**Kick-off: six-axis laser welding robot**

Small sheet-metal shops weld cabinets and frames with hand-held lasers, and seam quality varies with the operator. We will offer them a six-axis robot arm on its own floor stand, 300 a year.

What it must do:

- Carry 6 kg, welding head included, at 1,448 mm from the base axis to the wrist centre. The load's centre of gravity lies up to 100 mm ahead of the tool flange and 80 mm off its axis.
- Weld a straight 700 mm seam, 900 mm above the floor, with the head held at a 25° lean.
- Sweep at least 300° about the vertical. Axes 1 to 3 reach 150°/s, axes 4 to 6 reach 400°/s.
- Return to a taught point within ±0.1 mm.
- Hold its pose when power fails, and still know its axis positions after a weekend switched off.
- Stop axes 1 to 3 mechanically if control fails.
- Let any drive motor be changed with the arm on its stand.

What it must fit:

- Tool flange to ISO 9409-1-40-4-M6.
- A 2 kW wobble head with fibre (never bent below 50 mm radius), control cable, two water hoses, gas and air.
- Our control cabinet: 220 V three-phase drives, 24 V and 5 V.
- A wire drive of 110 × 95 × 105 mm that some customers will add later. It needs a covered place on the arm, electrically separate from it.

Limits: 320 kg with the stand, and a foot within 800 × 800 mm. Before it is anchored it must not tip at full reach when moved slowly. It works indoors among grinding dust and weld spatter.

We are a machine builder working with castings and sheet metal. Our machining centre travels 640 × 440 mm. Longer work goes on a gantry mill that takes only light cuts.

# The design

## What full stretch asks of the joints

Welding puts no force on the head, so weight and acceleration set the loads. I estimate the moving links at 26 kg (lower arm), 18 kg (elbow), 9 kg (forearm) and 2 kg (wrist). All are to be weighed.

- Shoulder, stretched level: 9.81 × (26×0.28 + 18×0.69 + 9×1.15 + 2×1.37 + 6×1.54) = 412 N m.
- Shoulder, far end of the seam: 9.81 × (26×0.08 + 18×0.29 + 9×0.68 + 2×0.83 + 6×0.87) = about 200 N m.
- Wrist bend: the load sits √(200² + 80²) = 215 mm from the axis. That is 12.7 N m, or 13.6 N m with the wrist.

The reach divides into 120 mm from base axis to shoulder, a 600 mm lower arm, and a forearm 705 mm long and 180 mm above the elbow: 120 + 600 + √(180² + 705²) = 1,448 mm. A 600 mm stand puts the shoulder 985 mm above the floor, close to the seam's height.

## Choices that shape the arm

| Question | Chosen | Rejected, and why |
|---|---|---|
| Base drive | Motor on the axis, solid reducer, harness rolling round it | Hollow centre: a 100 mm motor beside an 18 mm bundle stands at least 59 mm off axis and needs another gear stage |
| Shoulder weight | Carried by the motor | Spring balancer: the seam needs only half the rated torque. The price is no margin at full stretch, and so a larger J2 drive |
| Fibre and hoses | Outside, in a sleeve | Through the forearm: the bundle is 18 mm, and the J4 tube's 17 mm bore already holds the wrist cables |
| J6 motor | In the forearm, with belt and mitre gears | In the wrist, ahead of J5: 84 mm of motor plus 48 mm of reducer and flange puts the flange 132 mm from J5, against 100 |
| Lower arm | Ductile iron | Aluminium: the same section bends more than twice as far |

## Six drives against their loads

| Axis | Motor | Ratio | Load, N m | Rated / peak, N m | Speed |
|---|---|---|---|---|---|
| J1 | 1.5 kW | 105 | acceleration | 410 / 1,000 | 175°/s |
| J2 | 1.5 kW | 105 | 412 | 410 / 1,000 | 175°/s |
| J3 | 600 W | 105 | 135 | 165 / 490 | 210°/s |
| J4 | 200 W | 54.8 | 13.6 | 22 / 56 | 450°/s |
| J5 | 100 W | 62.5 | 13.6 | 14 / 34 | 450°/s |
| J6 | 100 W | 40 | 4.7 | 7 / 18 | 630°/s |

J1 turns about 52 kg m² at full stretch, so its peak torque gives 19 rad/s² and full speed in 0.16 s, leaving out the motor's own rotor. The fastest motor is J5's: 75 rev/min × 62.5 = 4,690 rev/min. Its rated speed is about 3,000, so the order must ask for that top speed.

J1 to J3 use bought cycloidal reducers whose main bearings carry the arm. Nine M10 screws on an 84 mm circle hold the lower arm to J2. At 1,000 N m each passes 1,000 / (0.042 × 9) = 2.6 kN by friction, which needs about 18 kN of clamping. M10 of class 8.8 gives about 27 kN, but the scatter of a torque wrench can leave only 17. The parts list must therefore name class 10.9: about 40 kN, and 25 at worst.

The wrist uses strain wave units. J4 has a second bearing about 45 mm ahead of the one in its reducer. The forearm and load press on it with about 2 kN, against its 15 kN rating.

## Iron below, aluminium above

At 300 a year, sand-casting patterns suit the hollow bodies. They ask for draft and 3 mm of machining stock.

| Pieces | Material | Process |
|---|---|---|
| Base, turret, lower arm | Ductile iron | Sand cast, machined |
| Elbow, forearm, side covers, wrist body | Aluminium A356 | Sand cast, machined |
| Stand | Steel S235 | Laser-cut plates and sawn pipe, welded; seat faced afterwards |
| Adapter, motor seat, J4 shaft, trunnion, tool flange | Steel C45 | Turned, drilled |
| J4 gears; wrist shafts | 42CrMo4 | Turned and hobbed; turned with milled keyways |
| Stop pins and sleeve | Steel S355, soft | Turned |
| Bumpers, buffers, edge guards | NBR | Moulded |
| Covers and brackets | Sheet steel, S355, 6061 | Laser-cut, folded where needed |
| Head wedge; head plate | 6061 | Milled; laser-cut and drilled |
| Wire-drive insulator and sheet | Phenolic laminate | Milled |
| Warning plates | Stainless steel 304 | Laser-cut, painted yellow |

The lower arm is 87 + 600 + 65 = 752 mm long and outgrows the machining centre. The gantry mill roughs it, a jig guides its holes, and both reducer seats are ground. Their floors lie in one plane, which sets J2 parallel to J3. The welded stand, 700 mm wide, is faced on the gantry mill too, in light cuts.

## Stops that give way first

J1 has a 22 mm soft steel pin with a rubber buffer, met 2° past the ±170° range. J3 has two 16 mm pins, and J4 a buffered sleeve. Rubber takes a slow overrun. At full speed the steel should bend before its socket fails, and is then replaced.

J2 lands two flat bumpers on a cast horn, 3° past its range. A full-speed strike at full stretch brings ½ × 41 × 3.05² = 190 J, and the rubber stands only 9 mm above its screws. It will probably be driven down to them. J2 therefore needs rubber-faced tubes of soft steel in place of the bumpers, sized to crush under these 190 J plus the energy of rotor, sleeve and wire drive, the motor's push and the arm's weight. The horn must be recast to bear them, and J2's range gives up their travel.

## Getting cables past six joints

Two 42-pole connectors keep motor power apart from encoder signals. The base harness rolls round the J1 reducer in a 640 mm loop, on an acetal sheet. The arm harness plugs in behind a turret cover, crosses J2 and J3 in free arches of 425 and 330 mm, and twists through J4.

The sleeve with fibre and hoses is clamped to the elbow and to a bar beside the head, so its ends lie still at their plugs. Its 850 mm loop cannot follow the whole wrist range. With the head on, the controller holds J4 to −45/60°, J5 to −70/30° and J6 to −90/60°.

## Building and servicing it

1. Weld the stand and face its seat.
2. Fit the J1 reducer and the J2 drive to the turret. Lay the harness in the open base, lower the turret, and bolt J1 from below.
3. Set base and turret on the stand. Hang the lower arm, then lower the J1 motor into the turret on its own seat.
4. Add the elbow with its drives, then the forearm with the wrist.
5. Draw in the arm harness and close the covers. Fit the wire-drive case, head and sleeve.
6. Grease, align the zero marks and calibrate.

The J1 motor leaves upward with its seal and gear. The J2 and J3 brakes leave with their motors, so the arm is propped first. A forgotten prop would let it fall, so a yellow plate, glued to the casting above each of these two motors, warns of it. The motors of J4 to J6 take their brakes with them too, and the head could swing down, so it is propped before one of them is loosened. The battery pack is changed with the encoders powered, so the turn counts are kept.

## Check against the brief

The model below still lacks J2's new drive and stop, and the turret and horn recast for them. They must be in it before release.

| Target | Verdict |
|---|---|
| 1,448 mm reach | Met |
| 6 kg load | J1 lifts nothing, but the stretched arm tilts its main bearings with 9.81 × 51.75 = 508 N m, to be checked against the maker's moment rating. J3 and J4 met on estimated masses. J5 and J6 to be tested with the sleeve on: its pull can use up J5's margin of 0.4 N m. J2 missed for continuous holding at full stretch: 412 against 410 N m, and the sleeve's weight comes on top. Peak torque covers moves. J2 needs the next larger reducer and motor, sized with the sleeve and a wire drive aboard; the turret must be recast round them without blocking the J1 motor's way out, and grows heavier |
| 700 mm seam | Met: 800 mm, at 900 mm above the floor and a 25° lean, inside the head's wrist limits |
| Sweep, speeds | Sweep met by the arm: 340° against 300°. Speeds are 175, 175, 210, 450, 450 and 630°/s against 150 for J1 to J3 and 400 for J4 to J6. For 400°/s the motors of J4 and J5 must turn at 3,660 and 4,170 rev/min, above their rated speed, which their maker must confirm. Whether the sleeve's run from floor to elbow follows the whole sweep is to be tested |
| ±0.1 mm | To be tested |
| Power loss | Brakes on all six axes, battery-kept turn counts; to be tested |
| Mechanical stops | Fitted on J1 to J4. J2 missed at full speed: its crushing tubes and horn are to be worked out with the new motor. Full-speed strikes on all four to be tested |
| Motor changes | J1 to J3, J5 and J6 met, with the arm propped where its brake leaves. J4 to be tested: its gear cover must come off too, over the wrist cables |
| Flange, cabinet supply | Flange met: four M6 on a 40 mm circle. Voltages met with the present motors; the cabinet must spare 2.7 A at 24 V for the brakes and 0.9 A at 5 V for the encoders. For J2's larger one, the cabinet's servo drive, the wires and the 10 A plug contacts are to be checked |
| Fibre radius | 60 mm in the boot at the head; the moving loop is to be tested |
| Wire drive | Room met: 126 × 107 × 118 mm for 110 × 95 × 105 mm, but the hood must come off to fit the drive, since the door's opening is only 100 mm high. The earthed screw heads lie only 0.2 mm below the insulator's face, a gap that grinding dust can bridge, so a 1 mm phenolic sheet parts them from the case plate. Insulation is to be tested |
| 320 kg | 284 kg without J2's new drive and stop, estimated; to be weighed with them |
| Foot | Met: 700 × 700 mm, within 800 × 800 mm |
| Tipping | Met on estimated masses: (26×0.40 + 18×0.81 + 9×1.27 + 2×1.49 + 6×1.66 + 60×0.04) / 284 puts the centre of gravity 0.18 m out, and the plate's edge is at 0.35 m |
| Dust and spatter | Sealed plugs and covers; to be tested |

Three more weak spots:

- The J1 cable loop flexes at every turn of the base. It needs a life test.
- Each kilogram in the wire-drive case adds about 8 N m to J2 at full stretch.
- The two lifting eyes lie below the arm's centre of gravity. It must be lifted folded, with a third sling on the forearm.

design.py (build123d, millimetres) builds the pieces and their assembly, and ends with product, the parts list, where each made piece names the folder of its shop programs. Its other words: bodies: what moves as one, the first standing still; joins: how the copies of a body hold; joints: a tree, each at 0 in the pose drawn; couples: gears, screws, belts and cables; order: each copy with the way it comes from, and how far; show: about six seconds of the product at work; yearly: how many are made in a year; spec: the ratings, loads, sizes and flows of such a product; drives: what moves each axis; tools: tool points with their payload; harnesses: wires and cables with their ends, holds and runs, cut to length. Part 1 of 5:

FILE: design.py
"""Six-axis laser welding robot, 6 kg at 1448 mm, on its pedestal. The arm reaches toward -x."""
import math
from bisect import bisect
from collections import namedtuple
from functools import cache
from itertools import accumulate

from build123d import *


# ---------------------------------------------------------------- Skeleton
PEDESTAL_H = 600  # foot of the pedestal
SHOULDER_X, SHOULDER_Z, ARM_L, ELBOW_RISE, FOREARM_L, WRIST_L = -120, 385, 600, 180, 705, 100
POSE = {"J1": 8, "J2": 41, "J3": -71.3, "J4": 30, "J5": -18, "J6": -38}  # from home: arm upright, forearm level
LIMITS = {"J1": (-170, 170), "J2": (-150, 70), "J3": (-80, 90), "J4": (-150, 150), "J5": (-120, 120), "J6": (-360, 360)}
OVERRUN = 3  # the stops of J1 to J4 stand about this far past the limits
# While the laser head and its bundle are on, the controller keeps the wrist within these.
HEAD_LIMITS = {"J4": (-45, 60), "J5": (-70, 30), "J6": (-90, 60)}
HEAD_TILT = 45

TURRET = Pos(0, 0, PEDESTAL_H)
BASE = TURRET * Rot(Z=-POSE["J1"])
ARM = TURRET * Pos(SHOULDER_X, 0, SHOULDER_Z) * Rot(Y=POSE["J2"])
ELBOW = ARM * Pos(0, 0, ARM_L) * Rot(Y=POSE["J3"])
FOREARM = ELBOW * Pos(0, 0, ELBOW_RISE) * Rot(X=POSE["J4"])
WRIST = FOREARM * Pos(-FOREARM_L, 0, 0) * Rot(Y=POSE["J5"])
TOOL = WRIST * Rot(X=POSE["J6"])
HEAD = TOOL * Pos(-WRIST_L, 0, 0) * Rot(Y=HEAD_TILT)

# ---------------------------------------------------------------- Shop practice
STOCK, DRAFT, LEAD_IN = 3, 1.5, 0.5  # machining stock and draft of castings; chamfer of seats
SLIP, FLOAT = 0.02, 0.01  # play of slip fits, and of a bearing's free ring
PRESS, LIGHT_PRESS = 0.01, 0.005  # interference of the one tight ring of a large and of a small bearing
RAMP_L, RAMP_ANGLE = 2, 30  # lead-in of a bore that an O-ring enters
RAMP_W = RAMP_L * math.tan(math.radians(RAMP_ANGLE))
PITCH = {3: 0.5, 4: 0.7, 5: 0.8, 6: 1, 8: 1.25, 10: 1.5, 12: 1.75, 16: 2}
CLEAR = {3: 3.4, 4: 4.5, 5: 5.5, 6: 6.6, 8: 9, 10: 11, 16: 18}
CAP_HEAD = {3: (5.5, 2.5), 4: (7, 3), 5: (8.5, 4), 6: (10, 5), 8: (13, 6), 10: (16, 8), 16: (24, 14)}  # ISO 4762: head, key
BUTTON_HEAD = {3: (5.7, 1.65, 2), 5: (9.5, 2.75, 3)}  # ISO 7380: head, height, key
SUNK = {3: 3.2, 5: 5.2, 6: 2}  # depth of a counterbore
WAYS = {"+X": (1, 0, 0), "-X": (-1, 0, 0), "+Y": (0, 1, 0), "-Y": (0, -1, 0), "+Z": (0, 0, 1), "-Z": (0, 0, -1)}
UP = (Align.CENTER, Align.CENTER, Align.MIN)
HERE = Location()


def on(way, x=0, y=0, z=0):
    """A place on a face that looks that way."""
    return Plane((x, y, z), x_dir=(0, 1, 0) if "X" in way else (1, 0, 0), z_dir=WAYS[way]).location


def lift(place, z, turn=0):
    return place * Pos(0, 0, z) * Rot(Z=turn)


def flip(place, z=0):
    return place * Pos(0, 0, z) * Rot(X=180)


def lifted(places, z):
    return [lift(place, z) for place in places]


def ring(place, pcd, count, start=0):
    return [place * Rot(Z=start + 360 * k / count) * Pos(pcd / 2, 0) for k in range(count)]


def grid(place, wide, high=0):
    return [place * Pos(x, y) for x in sorted({-wide / 2, wide / 2}) for y in sorted({-high / 2, high / 2})]


def polar(radius, angle):
    return radius * math.cos(math.radians(angle)), radius * math.sin(math.radians(angle))


def mirrored(points):
    """An outline from its half on one side of the first axis."""
    return points + [(p[0], -p[1], *p[2:]) for p in points[::-1] if p[1]]


# A row of a piece's machining table. above: how far the cut starts over its place; core: what is open there already.
Cut = namedtuple("Cut", "kind name places size depth above core ramp", defaults=(0, 0, 0, False))


def faced(name, place, wide, high, above=STOCK + 1):
    return Cut("face", name, [place], (wide, high, 0), 0, above)


def pocket(name, places, wide, high, corner, depth=0, above=0):
    return Cut("pocket", name, places, (wide, high, corner), depth, above)


def bored(name, places, d, depth=0, above=0, core=0):
    return Cut("bore", name, places, d, depth, above, core)


def seat(name, place, d, depth, core=0, ramp=False):
    """A fine bore with a lead-in: a chamfer, or the longer ramp."""
    return Cut("seat", name, [place], d, depth, 0, core, ramp)


def line_bored(name, place, d, depth):
    """The last cut of a seat, taken through the one that it must run in line with."""
    return Cut("line", name, [place], d, depth)


def drilled(name, places, d, depth, above=0):
    return Cut("drill", name, places, d, depth, above)


def reamed(name, places, d, depth):
    return Cut("ream", name, places, d, depth)


def tapped(name, places, m, depth, above=0):
    return Cut("tap", name, places, m, depth, above)


def pilot(cut):
    """Diameter and depth of the drill that opens a hole."""
    if cut.kind == "tap":
        return round(cut.size - PITCH[cut.size], 2), cut.depth + 2 * PITCH[cut.size]
    return round(cut.size - 0.2, 1) if cut.kind == "ream" else cut.size, cut.depth


# ---------------------------------------------------------------- Bought drives
# Servo motors: flange on z = 0, shaft up, sockets toward +x; stator, brake and cap end that far below the flange.
Servo = namedtuple("Servo", "side corner flange stator brake cap cap_d pilot pcd screw shaft reach key sockets")
LARGE = Servo(100, 134, 10, 88, 131, 175, 66, 95, 115, 8, 19, 35, (6, 25), (110, 162))
MEDIUM = Servo(60, 80, 7, 56, 104, 130, 59, 50, 70, 5, 14, 30, (5, 20), (72, 116))
SMALL = Servo(54, 68, 5, 42, 72, 88, 0, 50, 60, 4, 11, 25, (4, 10), (56, 80))
TINY = Servo(40, 54, 5, 38, 66, 84, 0, 30, 46, 3, 8, 24, (3, 10), (47, 74))
SOCKET_H, ROUND_SOCKET_H, FLAT = 6.5, 9, 0.5
PULLEY_KEY, MITRE_KEY, KEY_SUNK, HUB_KEYWAY = TINY.key, (2, 8), 0.6, {2: 1, 3: 1.4, 4: 1.8}  # DIN 6885, the pulleys' as on their motors: width and length, share in the shaft, depth in the hub
# Motors that stand in the open take sealed angled plugs; on no motor does the power plug fit the encoder's socket
Plug = namedtuple("Plug", "name kind rating d thread length drop")
LARGE_PLUGS = Plug("Power plug", "M23 6", "630 V 14 A", 26, 18, 62, 36), Plug("Encoder plug", "M17 7", "60 V 2 A", 19, 11, 26, 20)
SMALL_PLUGS = Plug("Small power plug", "M12 power 6", "630 V 8 A", 16, 12, 18, 20), Plug("Small encoder plug", "M8 8", "30 V 1.5 A", 11, 8, 16, 16)
PLUGS = {LARGE: LARGE_PLUGS, MEDIUM: SMALL_PLUGS, SMALL: SMALL_PLUGS}
WRIST_SOCKETS = ("Micro-Fit 2x3", 10.6, 7.6), ("Nano-Fit 2x4", 11.4, 6.8)  # under the forearm's covers
# Cycloidal reducers: input side on z = 0, output face up; sizes of the 42N and 25N classes
Cycloid = namedtuple("Cycloid", "d body length seat flange pcd screw out out_pcd out_screw hub seal")
RV42 = Cycloid(159, 136, 65, 22, 20, 147, 6, 118, 84, 10, 30, 47)
RV25 = Cycloid(133, 113, 62, 21, 20, 123, 5, 94, 68, 8, 25, 40)
CASE_SCREWS, CARRIER_SCREWS, MOTOR_GAP, GREASE_GAP, GEAR_TIP, SEAL_W, RV_RATIO = 16, 9, 26, 2, 55, 7, 105
CORD, GROOVE_W, GROOVE_DEPTH, CASE_GROOVE_Z = 2, 2.7, 1.5, 14  # O-rings, squeezed by a quarter
# Strain wave units: seat on z = 0, output up
Wave = namedtuple("Wave", "d body pcd count out out_z out_pcd out_count")
WAVE20 = Wave(95, 74, 84, 12, 62, 22, 46, 8)
WAVE17 = Wave(78, 58, 69, 8, 48, 19, 27, 6)
WAVE14 = Wave(66, 46, 56, 8, 36, 16, 16, 6)
WAVE_RATIO, WAVE20_FLANGE, WAVE17_FLANGE, WAVE14_FLANGE = 50, 8, 4.5, 14
J4_INPUT_D, J4_INPUT_PCD, J4_INPUT_Z = 38, 30, -31
J5_INPUT_BEARING, J5_INPUT_BEARING_Z = (8, 19, 6), (-WAVE17_FLANGE, 11)  # one each side of the cam, for the belt's pull
BEARINGS = {"J4": (80, 100, 10), "Fork": (50, 65, 7), "Cross": (8, 16, 5), "Drive": (15, 28, 7)}
ROLL_BEARING_Z, FORK_BEARING_Z, CROSS_BEARING_Z, DRIVE_BEARING_Z = 27, 36, (24, 40), (26, 41)  # along their shafts
END_FLOAT = 1  # the reducers locate J4 and J5, so their second bearings stand clear of the seats' floors
CLIP_WALL, CLIP_FOOT, CLIP_ARM = 2.3, 1.8, 6.5
CLIP_SIZES = {"Bundle": 18, "Trunk": 20, "Web": 13, "Branch": 10, "Sleeve": 27}  # each as large as what it grips
BUNDLE_D, TRUNK_D, WEB_D, BRANCH_D, SLEEVE_D = CLIP_SIZES.values()
# J1, J3 and J4 stop on soft steel pins in rubber of 90 Shore A. The rubber takes a slow overrun; at full speed the pin bends
# by about 20 degrees at a force that its socket bears, and is replaced
STOP_PIN_D, BUFFER_D, BUFFER_L = 16, 28, 18
MARK_SIZE, MARK_HOLES, TICK = (20, 8, 1), grid(HERE, 13), (0.2, 7, 0.3)  # J1 to J5 are at zero when two such ticks line up
PIN_D, PIN_L = 4, 10  # dowels of wrist and head


def drive_cuts(joint, motor, servo, unit, cored):
    """Seats of a motor and of the cycloidal reducer in line with it."""
    floor, shoulder = lift(motor, MOTOR_GAP - GREASE_GAP), lift(motor, MOTOR_GAP + unit.seat)
    return [seat(f"{joint} motor pilot", flip(motor), servo.pilot, 4),
            seat(f"{joint} reducer pilot", shoulder, unit.body, unit.seat + GREASE_GAP, core=cored, ramp=True),
            seat(f"{joint} seal seat", floor, unit.seal, SEAL_W),
            bored(f"{joint} gear passage", [lift(floor, -SEAL_W)], unit.hub + 8, MOTOR_GAP - SEAL_W - 5),
            tapped(f"{joint} motor screws", ring(flip(motor), servo.pcd, 4, 45), servo.screw, 2 * servo.screw + 1),
            tapped(f"{joint} case screws", ring(shoulder, unit.pcd, CASE_SCREWS), unit.screw, 12)]


def clip_screw(clip, d):
    """The screw's place for a P-clip that stands on clip, with the bundle along its y."""
    return clip * Pos(d / 2 + CLIP_ARM, 0)


def mark_screws(*marks):
    return tapped("zero marks", [mark * p for mark in marks for p in MARK_HOLES], 3, 6)


def mark_pad(mark, side, past=5, before=11):
    """The pad of a zero mark, cut with the flank of an end mill that comes from one side and goes past the middle."""
    return pocket("mark pad", [mark * lift(on(side, z=11), -past)], 50, 22, 10.5, above=past + before)


def earth_seats(*places):
    """Bare faces on raised bosses."""
    return bored("earth seats", list(places), 13, above=STOCK + 1)


# ---------------------------------------------------------------- Pedestal and base: z = 0 is the mounting face
# The floor plate keeps the robot upright at full reach; it takes four anchors for work at full speed
TOP_T, FLOOR_T, FLOOR_W, ANCHOR_SQUARE, COLUMN_D, COLUMN_WALL, GUSSET_T = 22, 20, 700, 620, 219, 8, 10
TOP_LAND_D = 190  # the top plate's middle stays as rolled, inside the base's relief
COLUMN_L = PEDESTAL_H - TOP_T - FLOOR_T
HAND_HOLE = [pocket("hand hole", [on("+Y", 0, COLUMN_D / 2, COLUMN_L - 110)], 90, 140, 16, 21)]  # for the J1 carrier screws
BOLT_SQUARE, FOOT_H, DOWEL_SPAN, DOWEL_D = 270, 22, 250, 12
DRUM_R, DRUM_H, BASE_PARTING, BOX_X, BOX_HALF, BOX_TOP, DATUM_Y = 147, 132, 11, 244, 124, 121, -157
DRUM = [(0, -60), (DRUM_R + 5.4, -60), (DRUM_R, DRUM_H + STOCK), (0, DRUM_H + STOCK)]
FOOT_ROWS = [(105, -88, 88, -40, 92, (2, 4), BASE_PARTING), (140, -68, 68, -40, 80, (2, 4), BASE_PARTING),
             (162, -50, 50, -40, 58, (2.2, 4), BASE_PARTING), (182, -39, 39, -40, 40, (3, 4), BASE_PARTING),
             (226, -35, 35, -40, 31, (4, 4), BASE_PARTING)]
CARRIER_Z, CARRIER_WALL = 91, 20
FOOT_BOLTS, DOWELS = grid(HERE, BOLT_SQUARE, BOLT_SQUARE), grid(HERE, 0, DOWEL_SPAN)
DATUMS, DATUM_SIZE, DATUM_PITCH = grid(on("-Y", 0, DATUM_Y, 24), 98), (22, 38, 8), 20
BOX_DRAFT, DATA_PLATE_W = 1.1, 64
DATA_PLATE = Pos(206, -BOX_HALF, BASE_PARTING) * Rot(X=-BOX_DRAFT) * on("-Y", z=48)
PANEL, PANEL_T = on("+X", BOX_X, 0, 66), 4
PANEL_HOLES = [*grid(HERE, 232, 98), *grid(HERE, 232), *grid(HERE, 52, 100)]
INLETS, INLET_HOLES = [Pos(-1, 0), Pos(57, 0)], grid(HERE, 32, 83)  # heavy-duty connector housings, size 10B
INLET_H, INLET_FLANGE, HOOD_L, GLAND_L = 26, 4, 53, 26
HATCH, HATCH_T = Pos(-68, 16), 3
HATCH_HOLES, PACK_HOLES = grid(HERE, 72, 36), grid(HERE, 0, 37)
AIR_INLETS, SPARE_SOCKET = [Pos(-92, -19), Pos(-96, -35)], Pos(96, 26)
BOARD_SIZE, STANDOFF_H = (56, 28, 1.6), 40  # its sockets face the battery hatch
BOARD, BOARD_HOLES = Pos(-53, -6, -STANDOFF_H - BOARD_SIZE[2]), grid(Pos(0, -10), 48)
STANDOFFS = [lift(BOARD * p, BOARD_SIZE[2] + STANDOFF_H) for p in BOARD_HOLES]
LOOP_R = 110  # the harness rolls round the reducer on this radius
RIB_X, RIB_T, ROOM_R, ROOM_FLOOR = 96, 14, DRUM_R - 11, 18  # clip and earth screws stand on a rib that faces the open connector box
BASE_CLIP = lift(on("+X", RIB_X, -34, 34), 0, 90)
BASE_EARTHS = [lift(on("+X", RIB_X + 3, y, 50), 0, 90) for y in (-4, 18, 40)]
TURRET_Z, ADAPTER_SEAT = 134, 148
GLIDE_FROM, GLIDE_ARC, GLIDE_R, GLIDE_T = 90, 228, (76, 129), 2  # the loop runs on a sheet and against a tape
GLIDE, GLIDE_HOLES = Pos(0, 0, ROOM_FLOOR) * Rot(Z=GLIDE_FROM), [Pos(*polar(84, angle)) for angle in (8, GLIDE_ARC / 2, GLIDE_ARC - 8)]
DOG_X, DOG_HALF, J1_STOP = 178, 10, on("+Z", -171.5, 0, 92)  # the turret's rear lug meets a buffer on the drum's front
J1_PIN_D, J1_SOCKET, J1_PIN_FREE, J1_BOSS_R = 22, 60, DRUM_H - J1_STOP.position.Z, 21
BASE_MARK = lift(on("+Z", DOG_X + 5, 0, DRUM_H), 0, 90)
J1_OUTLET = on("-Z", z=CARRIER_Z - CARRIER_WALL)  # grease leaves under the reducer, inside the pedestal
FOOT_EARTH = on("-Y", 137, -167, 12)
J1_CARRIER = ring(on("-Z", z=CARRIER_Z - CARRIER_WALL), RV42.out_pcd, CARRIER_SCREWS)
BASE_CUTS = [
    faced("mounting face", on("-Z", -10), 380, 360),
    bored("carrier screw face", [on("-Z", z=CARRIER_Z - CARRIER_WALL)], 102, above=STOCK + 1),
    drilled("carrier screws", J1_CARRIER, CLEAR[10], CARRIER_WALL + 1),
    reamed("dowels", [flip(p) for p in DOWELS], DOWEL_D, 10),
    drilled("grease way", [J1_OUTLET], 6.75, CARRIER_WALL + 1), tapped("grease outlet", [J1_OUTLET], 8, 10),
    pocket("lever notch", [on("-Z", 0, DATUM_Y)], 56, 34, 10.5, 7),
    faced("rim", on("+Z", z=DRUM_H), 392, 310),
    bored("stop face", [J1_STOP], J1_PIN_D + 10, above=STOCK + 1), reamed("stop pin", [J1_STOP], J1_PIN_D, J1_SOCKET + 1), mark_screws(BASE_MARK),
    bored("column top", [on("+Z", z=CARRIER_Z + 4)], 142, above=STOCK + 1),
    seat("carrier pilot", on("+Z", z=CARRIER_Z + 4), RV42.out, 4),
    bored("bolt seats", lifted(FOOT_BOLTS, FOOT_H), 42, above=34),
    drilled("foot bolts", [flip(p) for p in FOOT_BOLTS], CLEAR[16], FOOT_H + 1),
    faced("panel face", PANEL, 260, 120, above=6),
    tapped("panel screws", [PANEL * p for p in PANEL_HOLES], 4, 9),
    earth_seats(*BASE_EARTHS),
    pocket("datum pads", DATUMS, 44, 66, 10.5, above=STOCK + 1),
    tapped("datum screws", [p for d in DATUMS for p in grid(d, 0, DATUM_PITCH)], 6, 11),
    bored("earth seat", [FOOT_EARTH], 12, above=6),
    tapped("outer earth", [FOOT_EARTH], 5, 10)]
BASE_DRAINS = drilled("drain and clamping holes", [Pos(*polar(100, angle), 20) for angle in (60, 180, 300)], 8.5, 17)
BASE_JIG = [tapped("harness clip", [clip_screw(BASE_CLIP, BUNDLE_D)], 5, 10), tapped("inner earth", BASE_EARTHS, 5, 10),
            tapped("glide sheet", [GLIDE * p for p in GLIDE_HOLES], 4, 8)]

# ---------------------------------------------------------------- Turret
WELL_Z, JOINT_Y, CARRIER_Y = 170, 70, 77
TURRET_ROWS = [(131, -152, 152, -152, 152, 2, 0), (150, -156, 151, -151, 151, 2, 0), (200, -174, 140, -138, 138, 2.2, 0),
               (236, -189, 126, -129, 126, (2.5, 2.8), 0), (260, -197, 66, -124, 114, (3, 3.8), 0), (300, -206, 0, -122, 84, (4, 6.5), 0),
               (342, -208, -27, -121, 68, (5, 10), 0), (468, -206, -34, -120, 64, (6, 12), 0)]
CUP_R, HOOD_Y, TURRET_WALL = 76, 115, 12
TURRET_HOLLOW = [(WELL_Z + 2, -148, 112, -129, 131, 128), (200, -160, 104, -123, 124, 118), (232, -172, 92, -116, 114, 104),
                 (250, -179, 54, -112, 106, 84), (290, -190, -6, -108, 78, 56)]  # z, front, back, near, far, corner
HORN_HOLLOW = [(-74, 214, 5), (-72, 236), (-51, 278), (-29, 296), (6, 307, 5), (9, 214, 5)]
WELL_PLAN = mirrored([(-70, 84, 8), (62, 84, 40), (100, 50, 20), (185, 46)])
WELL_SIDE = [(-53, 160), (-53, 331), (-42, 348), (-33, 366), (-29, 385), (-29, 400), (200, 400), (200, 160)]
ARM_SWEEP = [(-140, 168), (-102, 231, 6), (-85, 235), (-59, 286), (-34, 307), (30, 327), (30, 500), (-260, 500), (-260, 168)]
BUMPER_X, BUMPER_Z, BUMPER_SIZE = 78, 84, (36, 40, 16)  # on the lower arm; rubber of 90 Shore A


def strike(side, z):
    """Where a bumper's face lies on the turret when the arm overruns forward (-1) or back (1)."""
    angle = LIMITS["J2"][side > 0] + side * OVERRUN
    spot = (Pos(SHOULDER_X, 0, SHOULDER_Z) * Rot(Y=angle) * Pos(side * (BUMPER_X + BUMPER_SIZE[2]), 0, BUMPER_Z + z)).position
    return spot.X, spot.Z


STOP_HORN = [(*strike(-1, 38), 4), (*strike(-1, -24), 4), (*strike(1, -24), 4), (*strike(1, 30), 6), (22, 226, 6), (-70, 222, 6)]
ADAPTER_D, ADAPTER_SPIGOT, ADAPTER_PCD = 192, 150, 176
SEAT_D, SEAT_T, SEAT_SPIGOT = 146, 11, 80  # the J1 motor comes out upward on this seat, with its seal and gear
J1_REDUCER = on("-Z", z=CARRIER_Z + RV42.length)
J1_MOTOR = lift(J1_REDUCER, -MOTOR_GAP)
J2_FACE = on("+Y", SHOULDER_X, JOINT_Y, SHOULDER_Z)
J2_REDUCER = lift(J2_FACE, CARRIER_Y - JOINT_Y - RV42.length)
J2_MOTOR = lift(J2_REDUCER, -MOTOR_GAP, 78)
# The arm is lifted with J2 at 40 and J3 at -80, by three legs: one to each eye, and a round sling on the forearm's neck.
EYES = grid(on("+Z", 44, 0, 277), 0, 202)
MARK_Y = JOINT_Y - 6
TURRET_MARKS = [on("+X", DOG_X, 0, TURRET_Z + 21), on("+Z", SHOULDER_X, MARK_Y, SHOULDER_Z + 91)]
# The brakes of J2 and J3 leave with their motors. A plate above each says that the arm must be propped first
J2_WARNING, WARNING_SIZE = on("+Z", SHOULDER_X, -31, SHOULDER_Z + 91), (40, 50, 0.8)
SIDE_PAD = on("-Y", 11, -160, 194)
TRUNK_Y = 125  # the face on which the harness clips of the far side stand
# The J1 loop is clamped to a hanger on the bench. That goes down through the well's floor and is screwed from above
HANGER, HANGER_HOLES, HANGER_CLIP = Pos(119.5, -15, WELL_Z + 2), grid(Pos(17.5, 0), 0, 13), lift(on("-X", 0, -6, -36), 0, -90)
# The base's harness plugs into the arm's behind a cover on the far side
JUNCTION, JUNCTION_SIZE, JUNCTION_RIM = on("+Y", -2, 146, 197), (132, 66), 12
JUNCTION_HOLES, JUNCTION_GLAND, TRUNK_GLAND = [*grid(HERE, 118, 52), *grid(HERE, 0, 54)], Pos(30, 0), (32, 36, 28)  # gland: thread, flats, height
GUARD = Pos(148, 18, WELL_Z + 2) * Rot(Z=90)
GUARD_HOLES = [Pos(17, 14), Pos(17, 2)]
GUARD_CLIP = lift(on("-X", 0, 4, 38), 0, 90)
ADAPTER_HOLES = ring(on("-Z", z=ADAPTER_SEAT), ADAPTER_PCD, 8, 11.25)
J1_PORTS = grid(flip(J1_MOTOR, SEAT_T), 0, 122)  # inlet and vent
SEAT_HOLES = [flip(J1_MOTOR) * Pos(*polar(65, angle)) for angle in (-110, -25, 25, 110)]
J2_PORTS = [J2_REDUCER * Rot(Z=-angle) * on("+X", 93, 0, 1) for angle in (62, 18)]
ADAPTER_FLANGE = drilled("turret screws", lifted(ADAPTER_HOLES, ADAPTER_SEAT - TURRET_Z), CLEAR[8], 15)
J1_MOTOR_SCREWS, J1_CASE_SCREWS = drive_cuts("J1", J1_MOTOR, LARGE, RV42, 0)[-2:]
ADAPTER_CUTS = [J1_CASE_SCREWS, tapped("motor seat", lifted(SEAT_HOLES, -SEAT_T), 6, 8.5), tapped("grease ports", J1_PORTS, 6, 12)]
SEAT_CUTS = [J1_MOTOR_SCREWS, drilled("adapter screws", SEAT_HOLES, CLEAR[6], SEAT_T + 1), bored("screw heads", SEAT_HOLES, 11, SUNK[6]),
             drilled("room for the grease gun", lifted(J1_PORTS, SEAT_T), 18, SEAT_T + 1)]
TURRET_CUTS = [
    faced("rim", on("-Z", 12, 0, TURRET_Z), 346, 320),
    mark_pad(TURRET_MARKS[0], "-Y", 8, 25), mark_pad(TURRET_MARKS[1], "+Y"),
    bored("adapter face", [on("-Z", z=ADAPTER_SEAT)], 266, above=STOCK + 1, core=140),
    seat("adapter bore", on("-Z", z=ADAPTER_SEAT), ADAPTER_SPIGOT, 48, core=100),
    tapped("adapter screws", ADAPTER_HOLES, 8, 14),
    bored("shoulder face", [J2_FACE], 188, above=STOCK + 1, core=150),
    bored("J2 reducer room", [J2_FACE], RV42.d + 2, RV42.length - RV42.seat - CARRIER_Y + JOINT_Y, core=126),
    bored("J2 motor face", [flip(J2_MOTOR)], 138, above=STOCK + 1),
    *drive_cuts("J2", J2_MOTOR, LARGE, RV42, 0),
    faced("side pad", SIDE_PAD, 52, 46),
    faced("warning plate pad", J2_WARNING, 54, 76, above=6),
    tapped("side pad", grid(SIDE_PAD, 26, 20), 8, 14),
    pocket("junction pad", [JUNCTION], JUNCTION_SIZE[0] + 5, JUNCTION_SIZE[1] + 5, 10.5, above=STOCK + 2),
    tapped("junction cover", [JUNCTION * p for p in JUNCTION_HOLES], 4, 8)]
TURRET_JIG = [tapped("lifting eyes", EYES, 12, 24), tapped("cable guard", [GUARD * p for p in GUARD_HOLES], 5, 10),
              tapped("loop hanger", [HANGER * p for p in HANGER_HOLES], 4, 10),
              drilled("grease ways", J2_PORTS, 5, 26), tapped("grease ports", J2_PORTS, 6, 8, 0.5), mark_screws(*TURRET_MARKS)]

# ---------------------------------------------------------------- Lower arm: z runs from J2 to J3
ARM_FACE, ARM_PARTING, ARM_BACK, ARM_WALL = 72, 103, 117, 8
ARM_ROWS = [(32, 78, 78, 113), (70, 76, 77, 114), (110, 70, 78, 119), (160, 63, 85, 135), (240, 57, 94, 153), (320, 54, 96, 157),
            (400, 55, 93, 150), (460, 58, 87, 133), (520, 61, 79, 119), (577, 59, 78, 113)]  # z, half width, near y, far y
ARM_HUBS = [(on("-Y", 0, ARM_FACE, 0), RV42, 87, 18), (on("-Y", 0, ARM_FACE, ARM_L), RV25, 65, 17)]  # face, reducer, radius, wall
ARM_POCKETS = [[(41, 142), (52, 84), (11, 101)], [(36, 470), (10, 500), (42, 528)]]
WINDOWS = [on("-Y", 0, 91, 152), lift(on("-Y", 0, 94, 455), 0, 180)]
WINDOW_T, WINDOW_HOLES = 1.5, [Pos(-8, 7), Pos(8, 7)]
ARM_SLOTS = [(185, 110), (435, 100)]  # the harness enters and leaves the arm here: middle, length
EDGE_GUARD, EDGE_WALL, EDGE_LIP = (44, 46, 18), 3, 2  # rubber lines the ends of those slots: width, length and corner of its seat
EDGE_SEATS = [lift(on("+Y", 0, 155, z + side * (length / 2 + 2 - EDGE_GUARD[1] / 2)), 0, 90 + 90 * side) for (z, length), side in zip(ARM_SLOTS, (1, -1))]
BUMPERS = [on("+X", BUMPER_X, 98, BUMPER_Z), on("-X", -BUMPER_X, 98, BUMPER_Z)]
BUMPER_HOLES = grid(HERE, 0, 22)
LUG_TOP = 23
ARM_LUG = [(50, LUG_TOP), (79, LUG_TOP, 3), (81, 13, 4), (58, -8)]  # about J3
ARM_MARKS = [on("-Y", 0, ARM_FACE + 2, z) for z in (98, ARM_L - 84)]
ARM_EARTH = lift(on("+Y", -32, TRUNK_Y - 2, 106), 0, -90)
ARM_CLIPS = [on("+Y", 0, TRUNK_Y, 108), on("+Y", 0, TRUNK_Y, 505)]
ARM_CARRIERS = [ring(flip(face, ARM_FACE - CARRIER_Y - wall), unit.out_pcd, CARRIER_SCREWS) for face, unit, _, wall in ARM_HUBS]
ARM_PORTS = [on("+Y", 0, ARM_PARTING + 0.5, z) for z in (0, ARM_L)]  # grease outlets
ARM_VENTS = drilled("vents and clamping holes", [p * Pos(0, -4, 8) for p in WINDOWS] + [lift(hub[0], -10) for hub in ARM_HUBS], 6.75, 30)
# The floors of the pilots lie in one plane, which sets J2 parallel to J3. The arm outgrows the machining centre, so they are ground
ARM_PILOTS = [seat("carrier pilot", face, unit.out, CARRIER_Y - ARM_FACE, core=unit.out_pcd - 26) for face, unit, *_ in ARM_HUBS]
ARM_CUTS = [
    *[bored("joint face", [face], 2 * radius + 2, above=STOCK, core=unit.out - 8) for face, unit, radius, _ in ARM_HUBS],
    *[bored("screw heads", holes, CAP_HEAD[unit.out_screw][0] + 2, above=11) for (_, unit, *_), holes in zip(ARM_HUBS, ARM_CARRIERS)],
    pocket("edge guard seats", EDGE_SEATS, *EDGE_GUARD, 22, 2),
    pocket("mark pads", ARM_MARKS, 32, 18, 5.5, above=STOCK + 1),
    bored("earth seat", [ARM_EARTH], 16, above=STOCK + 1),
    pocket("bumper pads", [on("-Y", lift(pad, 11).position.X, ARM_FACE + 4, pad.position.Z) for pad in BUMPERS], 22, 70, 10.5, 42)]
ARM_JIG = [
    *[drilled("carrier screws", holes, CLEAR[unit.out_screw], wall + 1) for (_, unit, _, wall), holes in zip(ARM_HUBS, ARM_CARRIERS)],
    tapped("window plates", [w * p for w in WINDOWS for p in WINDOW_HOLES], 3, 6), mark_screws(*ARM_MARKS),
    tapped("harness clips and earth", [*(clip_screw(clip, TRUNK_D) for clip in ARM_CLIPS), ARM_EARTH], 5, 10),
    tapped("bumper screws", [pad * p for pad in BUMPERS for p in BUMPER_HOLES], 5, 10), tapped("grease outlets", ARM_PORTS, 8, 10)]

# ---------------------------------------------------------------- Elbow: origin on J3, the forearm along -x
RING_R, RING_RIM, RING_TOP, BARREL_R, BARREL_FRONT, BARREL_BACK, LOBE_R, PAD_Z = 75.5, -58, 86, 68, -208, -96, 42, 260
WEB_ROWS = [(-60, -52, -4), (-36, -98, -10), (0, -131, -30), (40, -155, -56), (72, -171, -90), (105, -184, -99), (150, -194, -100)]
WEB_HALF, WEB_WALL = 48, 15
WEB_HOLLOW = [(-166, 104, 6), (-158, 70), (-143, 40), (-119, 0), (-88, -30, 6), (-82, 38, 6), (-106, 66), (-112, 104, 6)]
WEB_CLIP = lift(on("-Y", -83, -55, 46), 0, -17)
GEAR_MODULE, WHEEL_TEETH, PINION_TEETH, GEAR_W, BACKLASH, LOBE_ANGLE = 1, 68, 62, 5, 0.08, 210  # narrow and dished, for low inertia
GEAR_SPAN = GEAR_MODULE * (WHEEL_TEETH + PINION_TEETH) / 2
LOBE = Pos(*polar(GEAR_SPAN, LOBE_ANGLE))
J3_FACE = on("+Y", 0, JOINT_Y, 0)
J3_REDUCER = lift(J3_FACE, CARRIER_Y - JOINT_Y - RV25.length)
J3_MOTOR = lift(J3_REDUCER, -MOTOR_GAP, 180)
J3_PORTS = [J3_REDUCER * Rot(Z=angle) * on("+X", radius, 0, 1) for radius, angle in ((90, 23), (83, 40))]
J3_VENT = Rot(Y=23) * on("-Y", 80, -4)  # in a round ear; the first port only shuts its cross way
# Upward a buffer meets the lower arm's lug, downward the other meets its flank
J3_STOPS = [Rot(Y=-LIMITS["J3"][1] - OVERRUN) * on("+Y", 72, JOINT_Y, LUG_TOP + BUFFER_D / 2),
            Rot(Y=-LIMITS["J3"][0] + OVERRUN) * on("+Y", -61 - BUFFER_D / 2, JOINT_Y, -72)]
J3_PIN_FREE, J3_SOCKET, J3_BOSS_D, J3_COLLAR_D = 16, 48, 42, 19
J3_SOCKETS = lifted(J3_STOPS, -J3_PIN_FREE)
J4_STOP_R, J4_STOP_D, J4_STOP_L = 74, 16, 16  # a buffer on a screwed sleeve, which a dog on the forearm's root meets
J4_SLEEVE_D, J4_SOCKET = 12, 30
J4_STOP = on("-X", BARREL_FRONT, -J4_STOP_R, ELBOW_RISE)
ELBOW_MARKS = [on("-Z", 0, MARK_Y, -77), lift(on("-Z", BARREL_FRONT + 5, 0, ELBOW_RISE - 70), 0, 90)]
J4_FRONT, J4_REDUCER = on("-X", BARREL_FRONT, 0, ELBOW_RISE), on("-X", -143, 0, ELBOW_RISE)
GEAR_COVER, GEAR_COVER_T, TUBE_SEAL_D = on("+X", BARREL_BACK, 0, ELBOW_RISE), 12, 35
J4_MOTOR_SEAT = lift(flip(LOBE, GEAR_COVER_T), 0, 90)
J4_MOTOR, J4_SEAL_D, J4_SEAL_Z = GEAR_COVER * J4_MOTOR_SEAT, 22, 4
GEAR_COVER_EARS = [LOBE * Pos(*polar(43, angle)) for angle in (105, 275)]
GEAR_COVER_HOLES = GEAR_COVER_EARS + [Pos(*polar(55, angle)) for angle in (110, 40, -40)]
GEAR_COVER_PINS = [Pos(*polar(52, angle)) for angle in (140, -10)]
J4_BRACKET = Pos(11, 4, GEAR_COVER_T)
J4_BRACKET_HOLES, J4_CLIP = grid(Pos(22, 0), 0, 16), on("-X", 0, -4, 25)
J4_PORT = GEAR_COVER * LOBE * on("-X", -LOBE_R - 2, 0, -32)
J4_INLET = on("+Y", BARREL_BACK - 14, BARREL_R + 1, ELBOW_RISE + 6)
J3_WARNING = on("+Z", 42, -25, RING_TOP)
ELBOW_BRACKET = Pos(-32, 88, RING_TOP)
ELBOW_BRACKET_HOLES, AIR_OUTLETS = [Pos(25, -62), Pos(25, -41)], [on("+X", PANEL_T, y, 19) for y in (-59, -42)]
ELBOW_CLIP = lift(on("-X", 0, 52, 34), 0, 55)
# The process sleeve is clamped to the elbow, on posts that reach past the lower arm
POST_SEAT, POST_HOLES, POST_D, POST_WALL, POST_L = on("+Y", -145, WEB_HALF - 2, 118), grid(HERE, 46), 20, 5, 132
SLEEVE_PLATE, SLEEVE_PLATE_T = lift(POST_SEAT, POST_L), 6
SLEEVE_CLIPS = [Pos(-27, 162, SLEEVE_PLATE_T) * Rot(Z=15), Pos(-46, 92, SLEEVE_PLATE_T) * Rot(Z=-45)]
FEEDER = Pos(-119, 0, PAD_Z)
PAD_BLEND = [(side * y, PAD_Z - drop, r) for side in (1, -1) for y, drop, r in ((41.8, 4, 0), (41.8, 25, 30), (54, 39.5, 0))[::side]]  # the pad flows into the barrel
FEEDER_HOLES = grid(Pos(-35, 0), 60, 56)
ELBOW_CUTS = [
    faced("J3 face", J3_FACE * Pos(-10, -3), 180, 172),
    bored("stop faces", J3_SOCKETS, J3_COLLAR_D + 2, above=J3_PIN_FREE + 1), reamed("stop pins", J3_SOCKETS, STOP_PIN_D, J3_SOCKET + 1),
    mark_pad(ELBOW_MARKS[0], "-Y"), mark_pad(ELBOW_MARKS[1], "+Y"),
    bored("J3 reducer room", [J3_FACE], RV25.d + 2, RV25.length - RV25.seat - CARRIER_Y + JOINT_Y, core=102),
    pocket("J3 motor pad", [flip(J3_MOTOR)], 92, 78, 9, above=STOCK + 1),
    tapped("spare holes", grid(on("-Y", 36, J3_MOTOR.position.Y), 0, 44), 5, 8),
    *drive_cuts("J3", J3_MOTOR, MEDIUM, RV25, 0),
    tapped("web clip", [clip_screw(WEB_CLIP, WEB_D)], 5, 9),
    bored("post seats", [POST_SEAT * p for p in POST_HOLES], POST_D + 1, above=STOCK + 1),
    tapped("post screws", [POST_SEAT * p for p in POST_HOLES], 8, 15),
    faced("J4 front", J4_FRONT, 176, 142),
    seat("J4 stop", J4_STOP, J4_SLEEVE_D, J4_SOCKET),
    bored("J4 shaft recess", [J4_FRONT], 123, 5, core=86),
    seat("J4 bearing seat", lift(J4_FRONT, -5), BEARINGS["J4"][1] + FLOAT, 11 + END_FLOAT, core=86),
    bored("J4 reducer room", [lift(J4_FRONT, -16 - END_FLOAT)], WAVE20.d + 1, 49 - END_FLOAT, core=64),
    seat("J4 reducer pilot", J4_REDUCER, WAVE20.body, 27, core=64),
    faced("gear cover face", GEAR_COVER * Pos(-17, 11.5), 192, 192),
    reamed("gear cover pins", [GEAR_COVER * p for p in GEAR_COVER_PINS], 4, 8),
    pocket("bracket pad, near half", [on("-Y", 14, 0, RING_TOP + 11)], 146, 22, 10.5, 0.5, 59),
    pocket("bracket pad, far half", [on("+Y", 14, 0, RING_TOP + 11)], 146, 22, 10.5, 0.5, 59),
    faced("feeder pad", FEEDER * Pos(-35, 0), 96, 96),
    tapped("feeder screws", [FEEDER * p for p in FEEDER_HOLES], 5, 11)]
ELBOW_DRAINS = drilled("drain and clamping holes", [on("-Y", x, -46, z) for x, z in ((-114, 66), (-94, 12))], 6, 17)
ELBOW_JIG = [tapped("J4 reducer screws", ring(J4_REDUCER, WAVE20.pcd, WAVE20.count), 3, 9),
             tapped("J4 stop screw", [lift(J4_STOP, -J4_SOCKET)], 6, 11),
             tapped("gear cover screws", [GEAR_COVER * p for p in GEAR_COVER_HOLES], 5, 10),
             tapped("cable bracket", [ELBOW_BRACKET * p for p in ELBOW_BRACKET_HOLES], 5, 9.5),
             drilled("J3 grease ways", J3_PORTS, 5, 35), drilled("J3 vent", [J3_VENT], 5, 20),
             drilled("J4 outlet", [J4_PORT], 5, 15), drilled("J4 inlet", [J4_INLET], 5, 34),
             tapped("grease ports", [*J3_PORTS, J3_VENT, J4_PORT, J4_INLET], 6, 8, 0.5), mark_screws(*ELBOW_MARKS)]
GEAR_COVER_CUTS = [
    seat("motor pilot", flip(J4_MOTOR_SEAT), SMALL.pilot, J4_SEAL_Z),
    seat("motor seal seat", flip(J4_MOTOR_SEAT, J4_SEAL_Z), J4_SEAL_D, SEAL_W),
    bored("shaft passage", [flip(J4_MOTOR_SEAT, J4_SEAL_Z + SEAL_W)], 16, 1.5),
    seat("seal seat", Pos(0, 0, GEAR_COVER_T), TUBE_SEAL_D, SEAL_W + 1),
    bored("tube passage", [Pos(0, 0, GEAR_COVER_T - SEAL_W - 1)], 26, 4.5),
    tapped("motor screws", ring(flip(J4_MOTOR_SEAT), SMALL.pcd, 4, 45), SMALL.screw, 8.2),
    tapped("bracket screws", [J4_BRACKET * p for p in J4_BRACKET_HOLES], 4, 8.2),
    drilled("cover screws", lifted(GEAR_COVER_HOLES, GEAR_COVER_T), CLEAR[5], GEAR_COVER_T + 0.2),
    reamed("pins", lifted(GEAR_COVER_PINS, GEAR_COVER_T), 4.02, GEAR_COVER_T + 1)]
# The red box is the case for a wire drive. This head welds without filler, so the box is shut and empty, inside
# A sheet covers the earthed heads of the pad screws, so that dust can't join them to the case
FEEDER_SIZE, YELLOW_T, SHEET_T, BLACK_T, FEEDER_BOX, HOOD_T, END_T = (162, 112), 8, 1, 6, (144, 110, 120), 1.5, 6
FEEDER_CORNERS, FEEDER_ENDS = grid(HERE, 153, 98), grid(HERE, 132)

# ---------------------------------------------------------------- Forearm and wrist
ROOT_X, ROOT_T, ROOT_PCD, ROOT_SPIGOT, NECK_R, BOX_HIGH, BOX_SIDE, FORK_HALF, FORK_X = -214, 8, 106, 70, 37, 51, 48, 33, -612
ROOT_HOLES = [p for start in (34, 56) for p in ring(HERE, ROOT_PCD, 4, start)]
ROOT = on("-X", ROOT_X)
J4_SHAFT = on("-X", J4_REDUCER.position.X - WAVE20.out_z)
J4_SHAFT_L = J4_SHAFT.position.X - ROOT_X
COVERS, COVER_L, COVER_H, COVER_RIM = [on("-Y", -FOREARM_L, -BOX_SIDE), on("+Y", -FOREARM_L, BOX_SIDE)], 270, 20, 6
COVER_HOLES = [Pos(x, side * z) for x, z in ((247, 43), (160, 43), (72, 43), (-18, 40)) for side in (1, -1)]
BELT_PITCH, BELT_W, BELT_Y, PULLEY_Y, PLATE_Y, PLATE_T = 3, 6, 57, 45, 38, 4
Belt = namedtuple("Belt", "teeth driven driver side")
J5_BELT, J6_BELT = Belt(158, 30, 24, 0), Belt(110, 24, 30, 1)
PLATE_HOLES, MOTOR_ROOM_X = grid(HERE, 26, 64), -528


def pitch_radius(teeth):
    return teeth * BELT_PITCH / (2 * math.pi)


def belt_span(belt):
    straight = (belt.teeth - (belt.driven + belt.driver) / 2) * BELT_PITCH / 2
    return straight - (pitch_radius(belt.driven) - pitch_radius(belt.driver)) ** 2 / (2 * straight)


J5_MOTOR, J6_MOTOR = [COVERS[belt.side] * Pos(belt_span(belt), 0, PLATE_Y - BOX_SIDE) for belt in (J5_BELT, J6_BELT)]
J5_REDUCER = flip(COVERS[0], -8)
FOREARM_CLIP = lift(on("+Y", -464, -7, 8), 0, 90)
CLIP_RISE = clip_screw(HERE, BRANCH_D) * Rot(Z=24) * clip_screw(HERE, BRANCH_D).inverse()  # turned on its screw, it leads the cables over the J5 motor
NAME_PLATE, NAME_PLATE_SIZE = Pos(-548, 0, BOX_HIGH + 2), (50, 58, 0.8)
ROOT_DOG = 180 - LIMITS["J4"][1] - OVERRUN - math.degrees(math.asin(J4_STOP_D / 2 / J4_STOP_R))  # half angle; on the far side
J5_MARK_Z = 48
FOREARM_MARKS = [lift(on("-Z", ROOT_X - 5, 0, -61), 0, 90), on("+Z", -FOREARM_L, -FORK_HALF - 5, J5_MARK_Z)]
FOREARM_EARTH = lift(FOREARM_CLIP * Pos(31, 0), 3, -110)
FOREARM_CUTS = [
    *[cut for side in COVERS for cut in (faced("cover face", side * Pos(110, 0), 330, 108),
                                         tapped("cover screws", [side * p for p in COVER_HOLES], 4, 8.5))],
    *[cut for motor in (J5_MOTOR, J6_MOTOR) for cut in (pocket("motor ledge", [motor], 52, 80, 5.5, above=BOX_SIDE - PLATE_Y),
                                                        tapped("motor plate screws", [motor * p for p in PLATE_HOLES], 4, 8))],
    bored("J5 reducer recess", [COVERS[0]], WAVE17.d + 1, 8),
    seat("J5 reducer pilot, rough", flip(J5_REDUCER), WAVE17.body - 0.5, 11, ramp=True),
    line_bored("J5 reducer pilot", lift(J5_REDUCER, 11), WAVE17.body, 12),
    tapped("J5 reducer screws", ring(flip(J5_REDUCER), WAVE17.pcd, WAVE17.count), 3, 8.5),
    seat("fork bearing seat", COVERS[1], BEARINGS["Fork"][1] + FLOAT, 12 + END_FLOAT),
    bored("trunnion passage", [lift(COVERS[1], -12 - END_FLOAT)], 61, 6),
    earth_seats(FOREARM_EARTH), pocket("mark pads", FOREARM_MARKS, 36, 12, 4.5, above=STOCK), mark_screws(*FOREARM_MARKS),
    *[pocket("root screw seats", [on(way, ROOT_X - ROOT_T - 7, side * y, up * z) for up in (1, -1)], 14, 46, 6.5, above=62 - y)
      for way, side in (("-Y", -1), ("+Y", 1)) for y, z in ((35, 42), (24, 56))],
    pocket("fork", [on("+Z", FORK_X - 85)], 170, 2 * FORK_HALF, 18, 0.5, BOX_HIGH + 1),
    pocket("fork", [on("-Z", FORK_X - 85)], 170, 2 * FORK_HALF, 18, 0.5, BOX_HIGH + 1),
    faced("name plate pad", NAME_PLATE, 62, 70)]
FOREARM_ROOT_CUTS = [
    faced("root face", flip(ROOT), 160, 130),
    seat("root pilot", flip(ROOT), ROOT_SPIGOT, 5, core=54),
    drilled("root screws", [flip(ROOT * p) for p in ROOT_HOLES], CLEAR[5], ROOT_T + 0.5)]
FOREARM_JIG = [tapped("harness clip and earth", [clip_screw(FOREARM_CLIP, BRANCH_D), FOREARM_EARTH], 5, 10)]
WRIST_HALF, WRIST_R, NOSE_L, TRUNNION_D, TRUNNION_PCD, MITRE_TEETH, MITRE_BACK = 32, 38, 70, 37, 44, 20, 20
WRIST_NEAR, WRIST_FAR, J6_REDUCER = on("-Y", y=-WRIST_HALF), on("+Y", y=WRIST_HALF), on("-X", -NOSE_L)
J5_OUTPUT = ring(on("+Y", y=-16.5), WAVE17.out_pcd, WAVE17.out_count)
J5_PINS, WASHER_T = ring(HERE, 38, 2, 90), 0.8
J5_FACE = lift(WRIST_NEAR, -9)
# The mitre gears' room has its own inlet and outlet. A lip seal and an O-ring shut it toward the belts, sealed bearings toward the J6 unit
MITRE_PORTS, CROSS_SEAL, CROSS_SEAL_Z = [on("-Z", z=-WRIST_R - 0.5), on("+X", WRIST_R + 0.5)], (8, 14, 4), 31
RETAINER, RETAINER_T, RETAINER_HOLES = lift(J6_REDUCER, -22), 2, ring(HERE, 36, 3, 90)  # shuts the drive bearings in
WRIST_MARK = on("+Z", 0, 5 - WRIST_HALF, J5_MARK_Z)
# J6 is at zero when a 3 mm gauge pin drops through the pointer into the flange's rim
POINTER, GAUGE_X, GAUGE_D = lift(on("+Z", 8 - NOSE_L, 0, 34), 0, 90), 10 - WRIST_L, 3
WRIST_CUTS = [
    bored("sides", [WRIST_NEAR, WRIST_FAR], 2 * WRIST_R + 3, above=2), faced("nose", J6_REDUCER, 72, 78),
    mark_pad(WRIST_MARK, "-Y", 28), mark_pad(POINTER, "+Y", 10),
    bored("J5 reducer room", [WRIST_NEAR], WAVE17.body + 2, 9),
    seat("J5 output pilot", J5_FACE, WAVE17.out, 2),
    reamed("J5 output pins", [J5_FACE * lift(p, -2) for p in J5_PINS], PIN_D, 6),
    seat("trunnion bore", WRIST_FAR, TRUNNION_D, 44, ramp=True),
    bored("J5 screw heads", lifted(J5_OUTPUT, 4.5), 9.3, 4.5),
    drilled("J5 output screws", [flip(p, -4.5) for p in J5_OUTPUT], CLEAR[4], 6),
    tapped("trunnion screws", ring(WRIST_FAR, TRUNNION_PCD, 6, 30), 3, 8),
    seat("J6 reducer pilot", J6_REDUCER, WAVE14.body, 22),
    seat("drive bearing seat", RETAINER, BEARINGS["Drive"][1] + FLOAT, 22.1),
    tapped("retainer screws", [RETAINER * p for p in RETAINER_HOLES], 3, 7),
    bored("gear passage", [lift(J6_REDUCER, -44)], 24, 14),
    tapped("J6 reducer screws", ring(J6_REDUCER, WAVE14.pcd, WAVE14.count), 3, 7.5)]
WRIST_JIG = [mark_screws(WRIST_MARK, POINTER), drilled("grease ways", MITRE_PORTS, 5, 22), tapped("grease ports", MITRE_PORTS, 6, 8)]
FLANGE_D, FLANGE_T, FLANGE_PCD, FLANGE_RECESS, RECESS_DEPTH = 50, 15, 40, 25, 6  # ISO 9409-1-40-4-M6
FLANGE_FLOOR = -RECESS_DEPTH - 4.5  # the heads of its own screws lie under the recess
FLANGE = on("-X", -WRIST_L)
FLANGE_HOLES, FLANGE_PIN = ring(HERE, FLANGE_PCD, 4, 45), Pos(0, -FLANGE_PCD / 2)
FLANGE_CUTS = [drilled("output screws", ring(Pos(0, 0, FLANGE_FLOOR), WAVE14.out_pcd, WAVE14.out_count), CLEAR[4], 4),
               tapped("tool screws", FLANGE_HOLES, 6, FLANGE_T + 2), reamed("tool pin", [FLANGE_PIN], 6, 6)]
FLANGE_JIG = [reamed("gauge hole", [on("-Y", 0, -FLANGE_D / 2, -GAUGE_X - WRIST_L)], GAUGE_D, 6)]

# ---------------------------------------------------------------- Head: origin on the flange, the beam along -z
BRACKET_W, HEAD_PLATE_X, HEAD_PLATE_T, BEAM_X, NOZZLE_Z = 68, -59, 10, -95, -213
WEDGE = [(-25, 25), (19, -19), (13, -25), (1, -13, 9), (HEAD_PLATE_X, -13), (HEAD_PLATE_X, 0), (-29, 25)]
WEDGE_FACE = Rot(Y=-HEAD_TILT) * on("-X")
HEAD_PLATE = on("-X", HEAD_PLATE_X, 0, -32)
WEDGE_HOLES, HEAD_HOLES = grid(Pos(0, -25.5), 32), grid(Pos(0, 10), 58, 23)
WEDGE_PINS, HEAD_PINS, SPIGOT_L = grid(Pos(0, -25.5), 56), grid(Pos(0, 10), 58), 4  # with the spigot they keep the tool point
HEAD_TOP = -8
FIBRE_SOCKET, CONTROL_SOCKET = Pos(-98, 0, HEAD_TOP), Pos(-118, 0, HEAD_TOP)
HEAD_FITTINGS = {name: Pos(x, y, HEAD_TOP) for name, x, y in (("gas", -84, -10), ("water in", -83, 12), ("water out", -108, 13), ("air", -108, -13))}
# The process bundle is clamped twice to a bar on the head's wedge: by its sleeve, and bare above that
SLEEVE_BAR_T, SPACER_D, SPACER_WALL, SPACER_L, BAR_HOLES, BAR_LEAN = 5, 15, 4, 85, [Pos(-45, -3), Pos(-29, 13)], 20
SLEEVE_BAR = on("-Y", y=BRACKET_W / 2 + SPACER_L + SLEEVE_BAR_T)
BAR_POSTS = [SLEEVE_BAR * flip(p, SPACER_L + SLEEVE_BAR_T) for p in BAR_HOLES]
BAR_CLIPS = [Pos(-19, 62, SLEEVE_BAR_T) * Rot(Z=180 + BAR_LEAN) * Pos(0, -up) for up in (0, 55)]

# Bent strips: outer corners in x and z, width along y, thickness, holes.
Strip = namedtuple("Strip", "path width t holes")
GUARD_STRIP = Strip([(26, 0), (0, 0), (0, 44)], 44, 3, [
    drilled("foot", lifted(GUARD_HOLES, 3), CLEAR[5], 4), drilled("clip", [clip_screw(GUARD_CLIP, BRANCH_D)], CLEAR[5], 4)])
ELBOW_STRIP = Strip([(32, 0), (0, 0), (0, 42)], 140, PANEL_T, [
    drilled("foot", lifted(ELBOW_BRACKET_HOLES, PANEL_T), CLEAR[5], 5), drilled("air outlets", AIR_OUTLETS, 8.5, 5),
    drilled("clip", [clip_screw(ELBOW_CLIP, TRUNK_D)], CLEAR[5], 5)])
HANGER_STRIP = Strip([(23, PANEL_T), (0, PANEL_T), (0, -43)], 26, PANEL_T, [
    drilled("foot", lifted(HANGER_HOLES, PANEL_T), CLEAR[4], 5), tapped("clip", [clip_screw(HANGER_CLIP, BUNDLE_D)], 5, PANEL_T + 2)])
J4_STRIP = Strip([(30, 0), (0, 0), (0, 33)], 30, 3, [
    drilled("foot", lifted(J4_BRACKET_HOLES, 3), CLEAR[4], 4), drilled("clip", [clip_screw(J4_CLIP, BRANCH_D)], CLEAR[5], 4)])
HOOD_ROWS = (16, 76)
DOOR_H = 100  # on the far side
HOOD_HOLES = [on(way, side * FEEDER_BOX[1] / 2, end.position.X, z) for way, side in (("+X", 1), ("-X", -1)) for end in FEEDER_ENDS for z in HOOD_ROWS]
HOOD_STRIP = Strip([(side * FEEDER_BOX[1] / 2, z) for side, z in ((-1, 0), (-1, FEEDER_BOX[2]), (1, FEEDER_BOX[2]), (1, DOOR_H + 0.5))],
                   FEEDER_BOX[0], HOOD_T, [drilled("screws", HOOD_HOLES[4:], CLEAR[3], 2)])


# ---------------------------------------------------------------- Sketches and features
def outline(points, place=HERE):
    """A polygon; a third number rounds that corner."""
    clockwise = sum(a[0] * b[1] - a[1] * b[0] for a, b in zip(points, [*points[1:], points[0]])) < 0
    face = Face(Wire.make_polygon([(p[0], p[1], 0) for p in points[::-1 if clockwise else 1]]))
    for x, y, radius in (p for p in points if len(p) > 2 and p[2]):
        face = face.fillet_2d(radius, [face.vertices().sort_by_distance((x, y, 0))[0]])
    return place * face


def oblong(wide, high, corner=0, place=HERE):
    return outline([(x * wide / 2, y * high / 2, corner) for x, y in ((1, 1), (-1, 1), (-1, -1), (1, -1))], place)


def round_face(d, place=HERE):
    return place * Face(Wire.make_circle(d / 2))


def spin(profile, place=HERE, mode=Mode.ADD):
    """Revolves a half section (r, z) about the z of place."""
    revolve(outline(profile, place * Rot(X=90)), Axis(place.position, Plane(place).z_dir), mode=mode)


def stepped(*steps):
    """One side of a half section from (diameter, from, to)."""
    return [(d / 2, z) for d, *ends in steps for z in ends]


def draw(face, up, down=0, taper=DRAFT, mode=Mode.ADD):
    """Extrudes a face with draft, and the other way too if it lies on the parting."""
    extrude(face, up, taper=taper, mode=mode)
    if down:
        extrude(-face, down, taper=taper, mode=mode)


def blend(part, radius):
    """Rounds the edges where the last feature meets the casting."""
    fillet(part.edges(Select.NEW), radius)
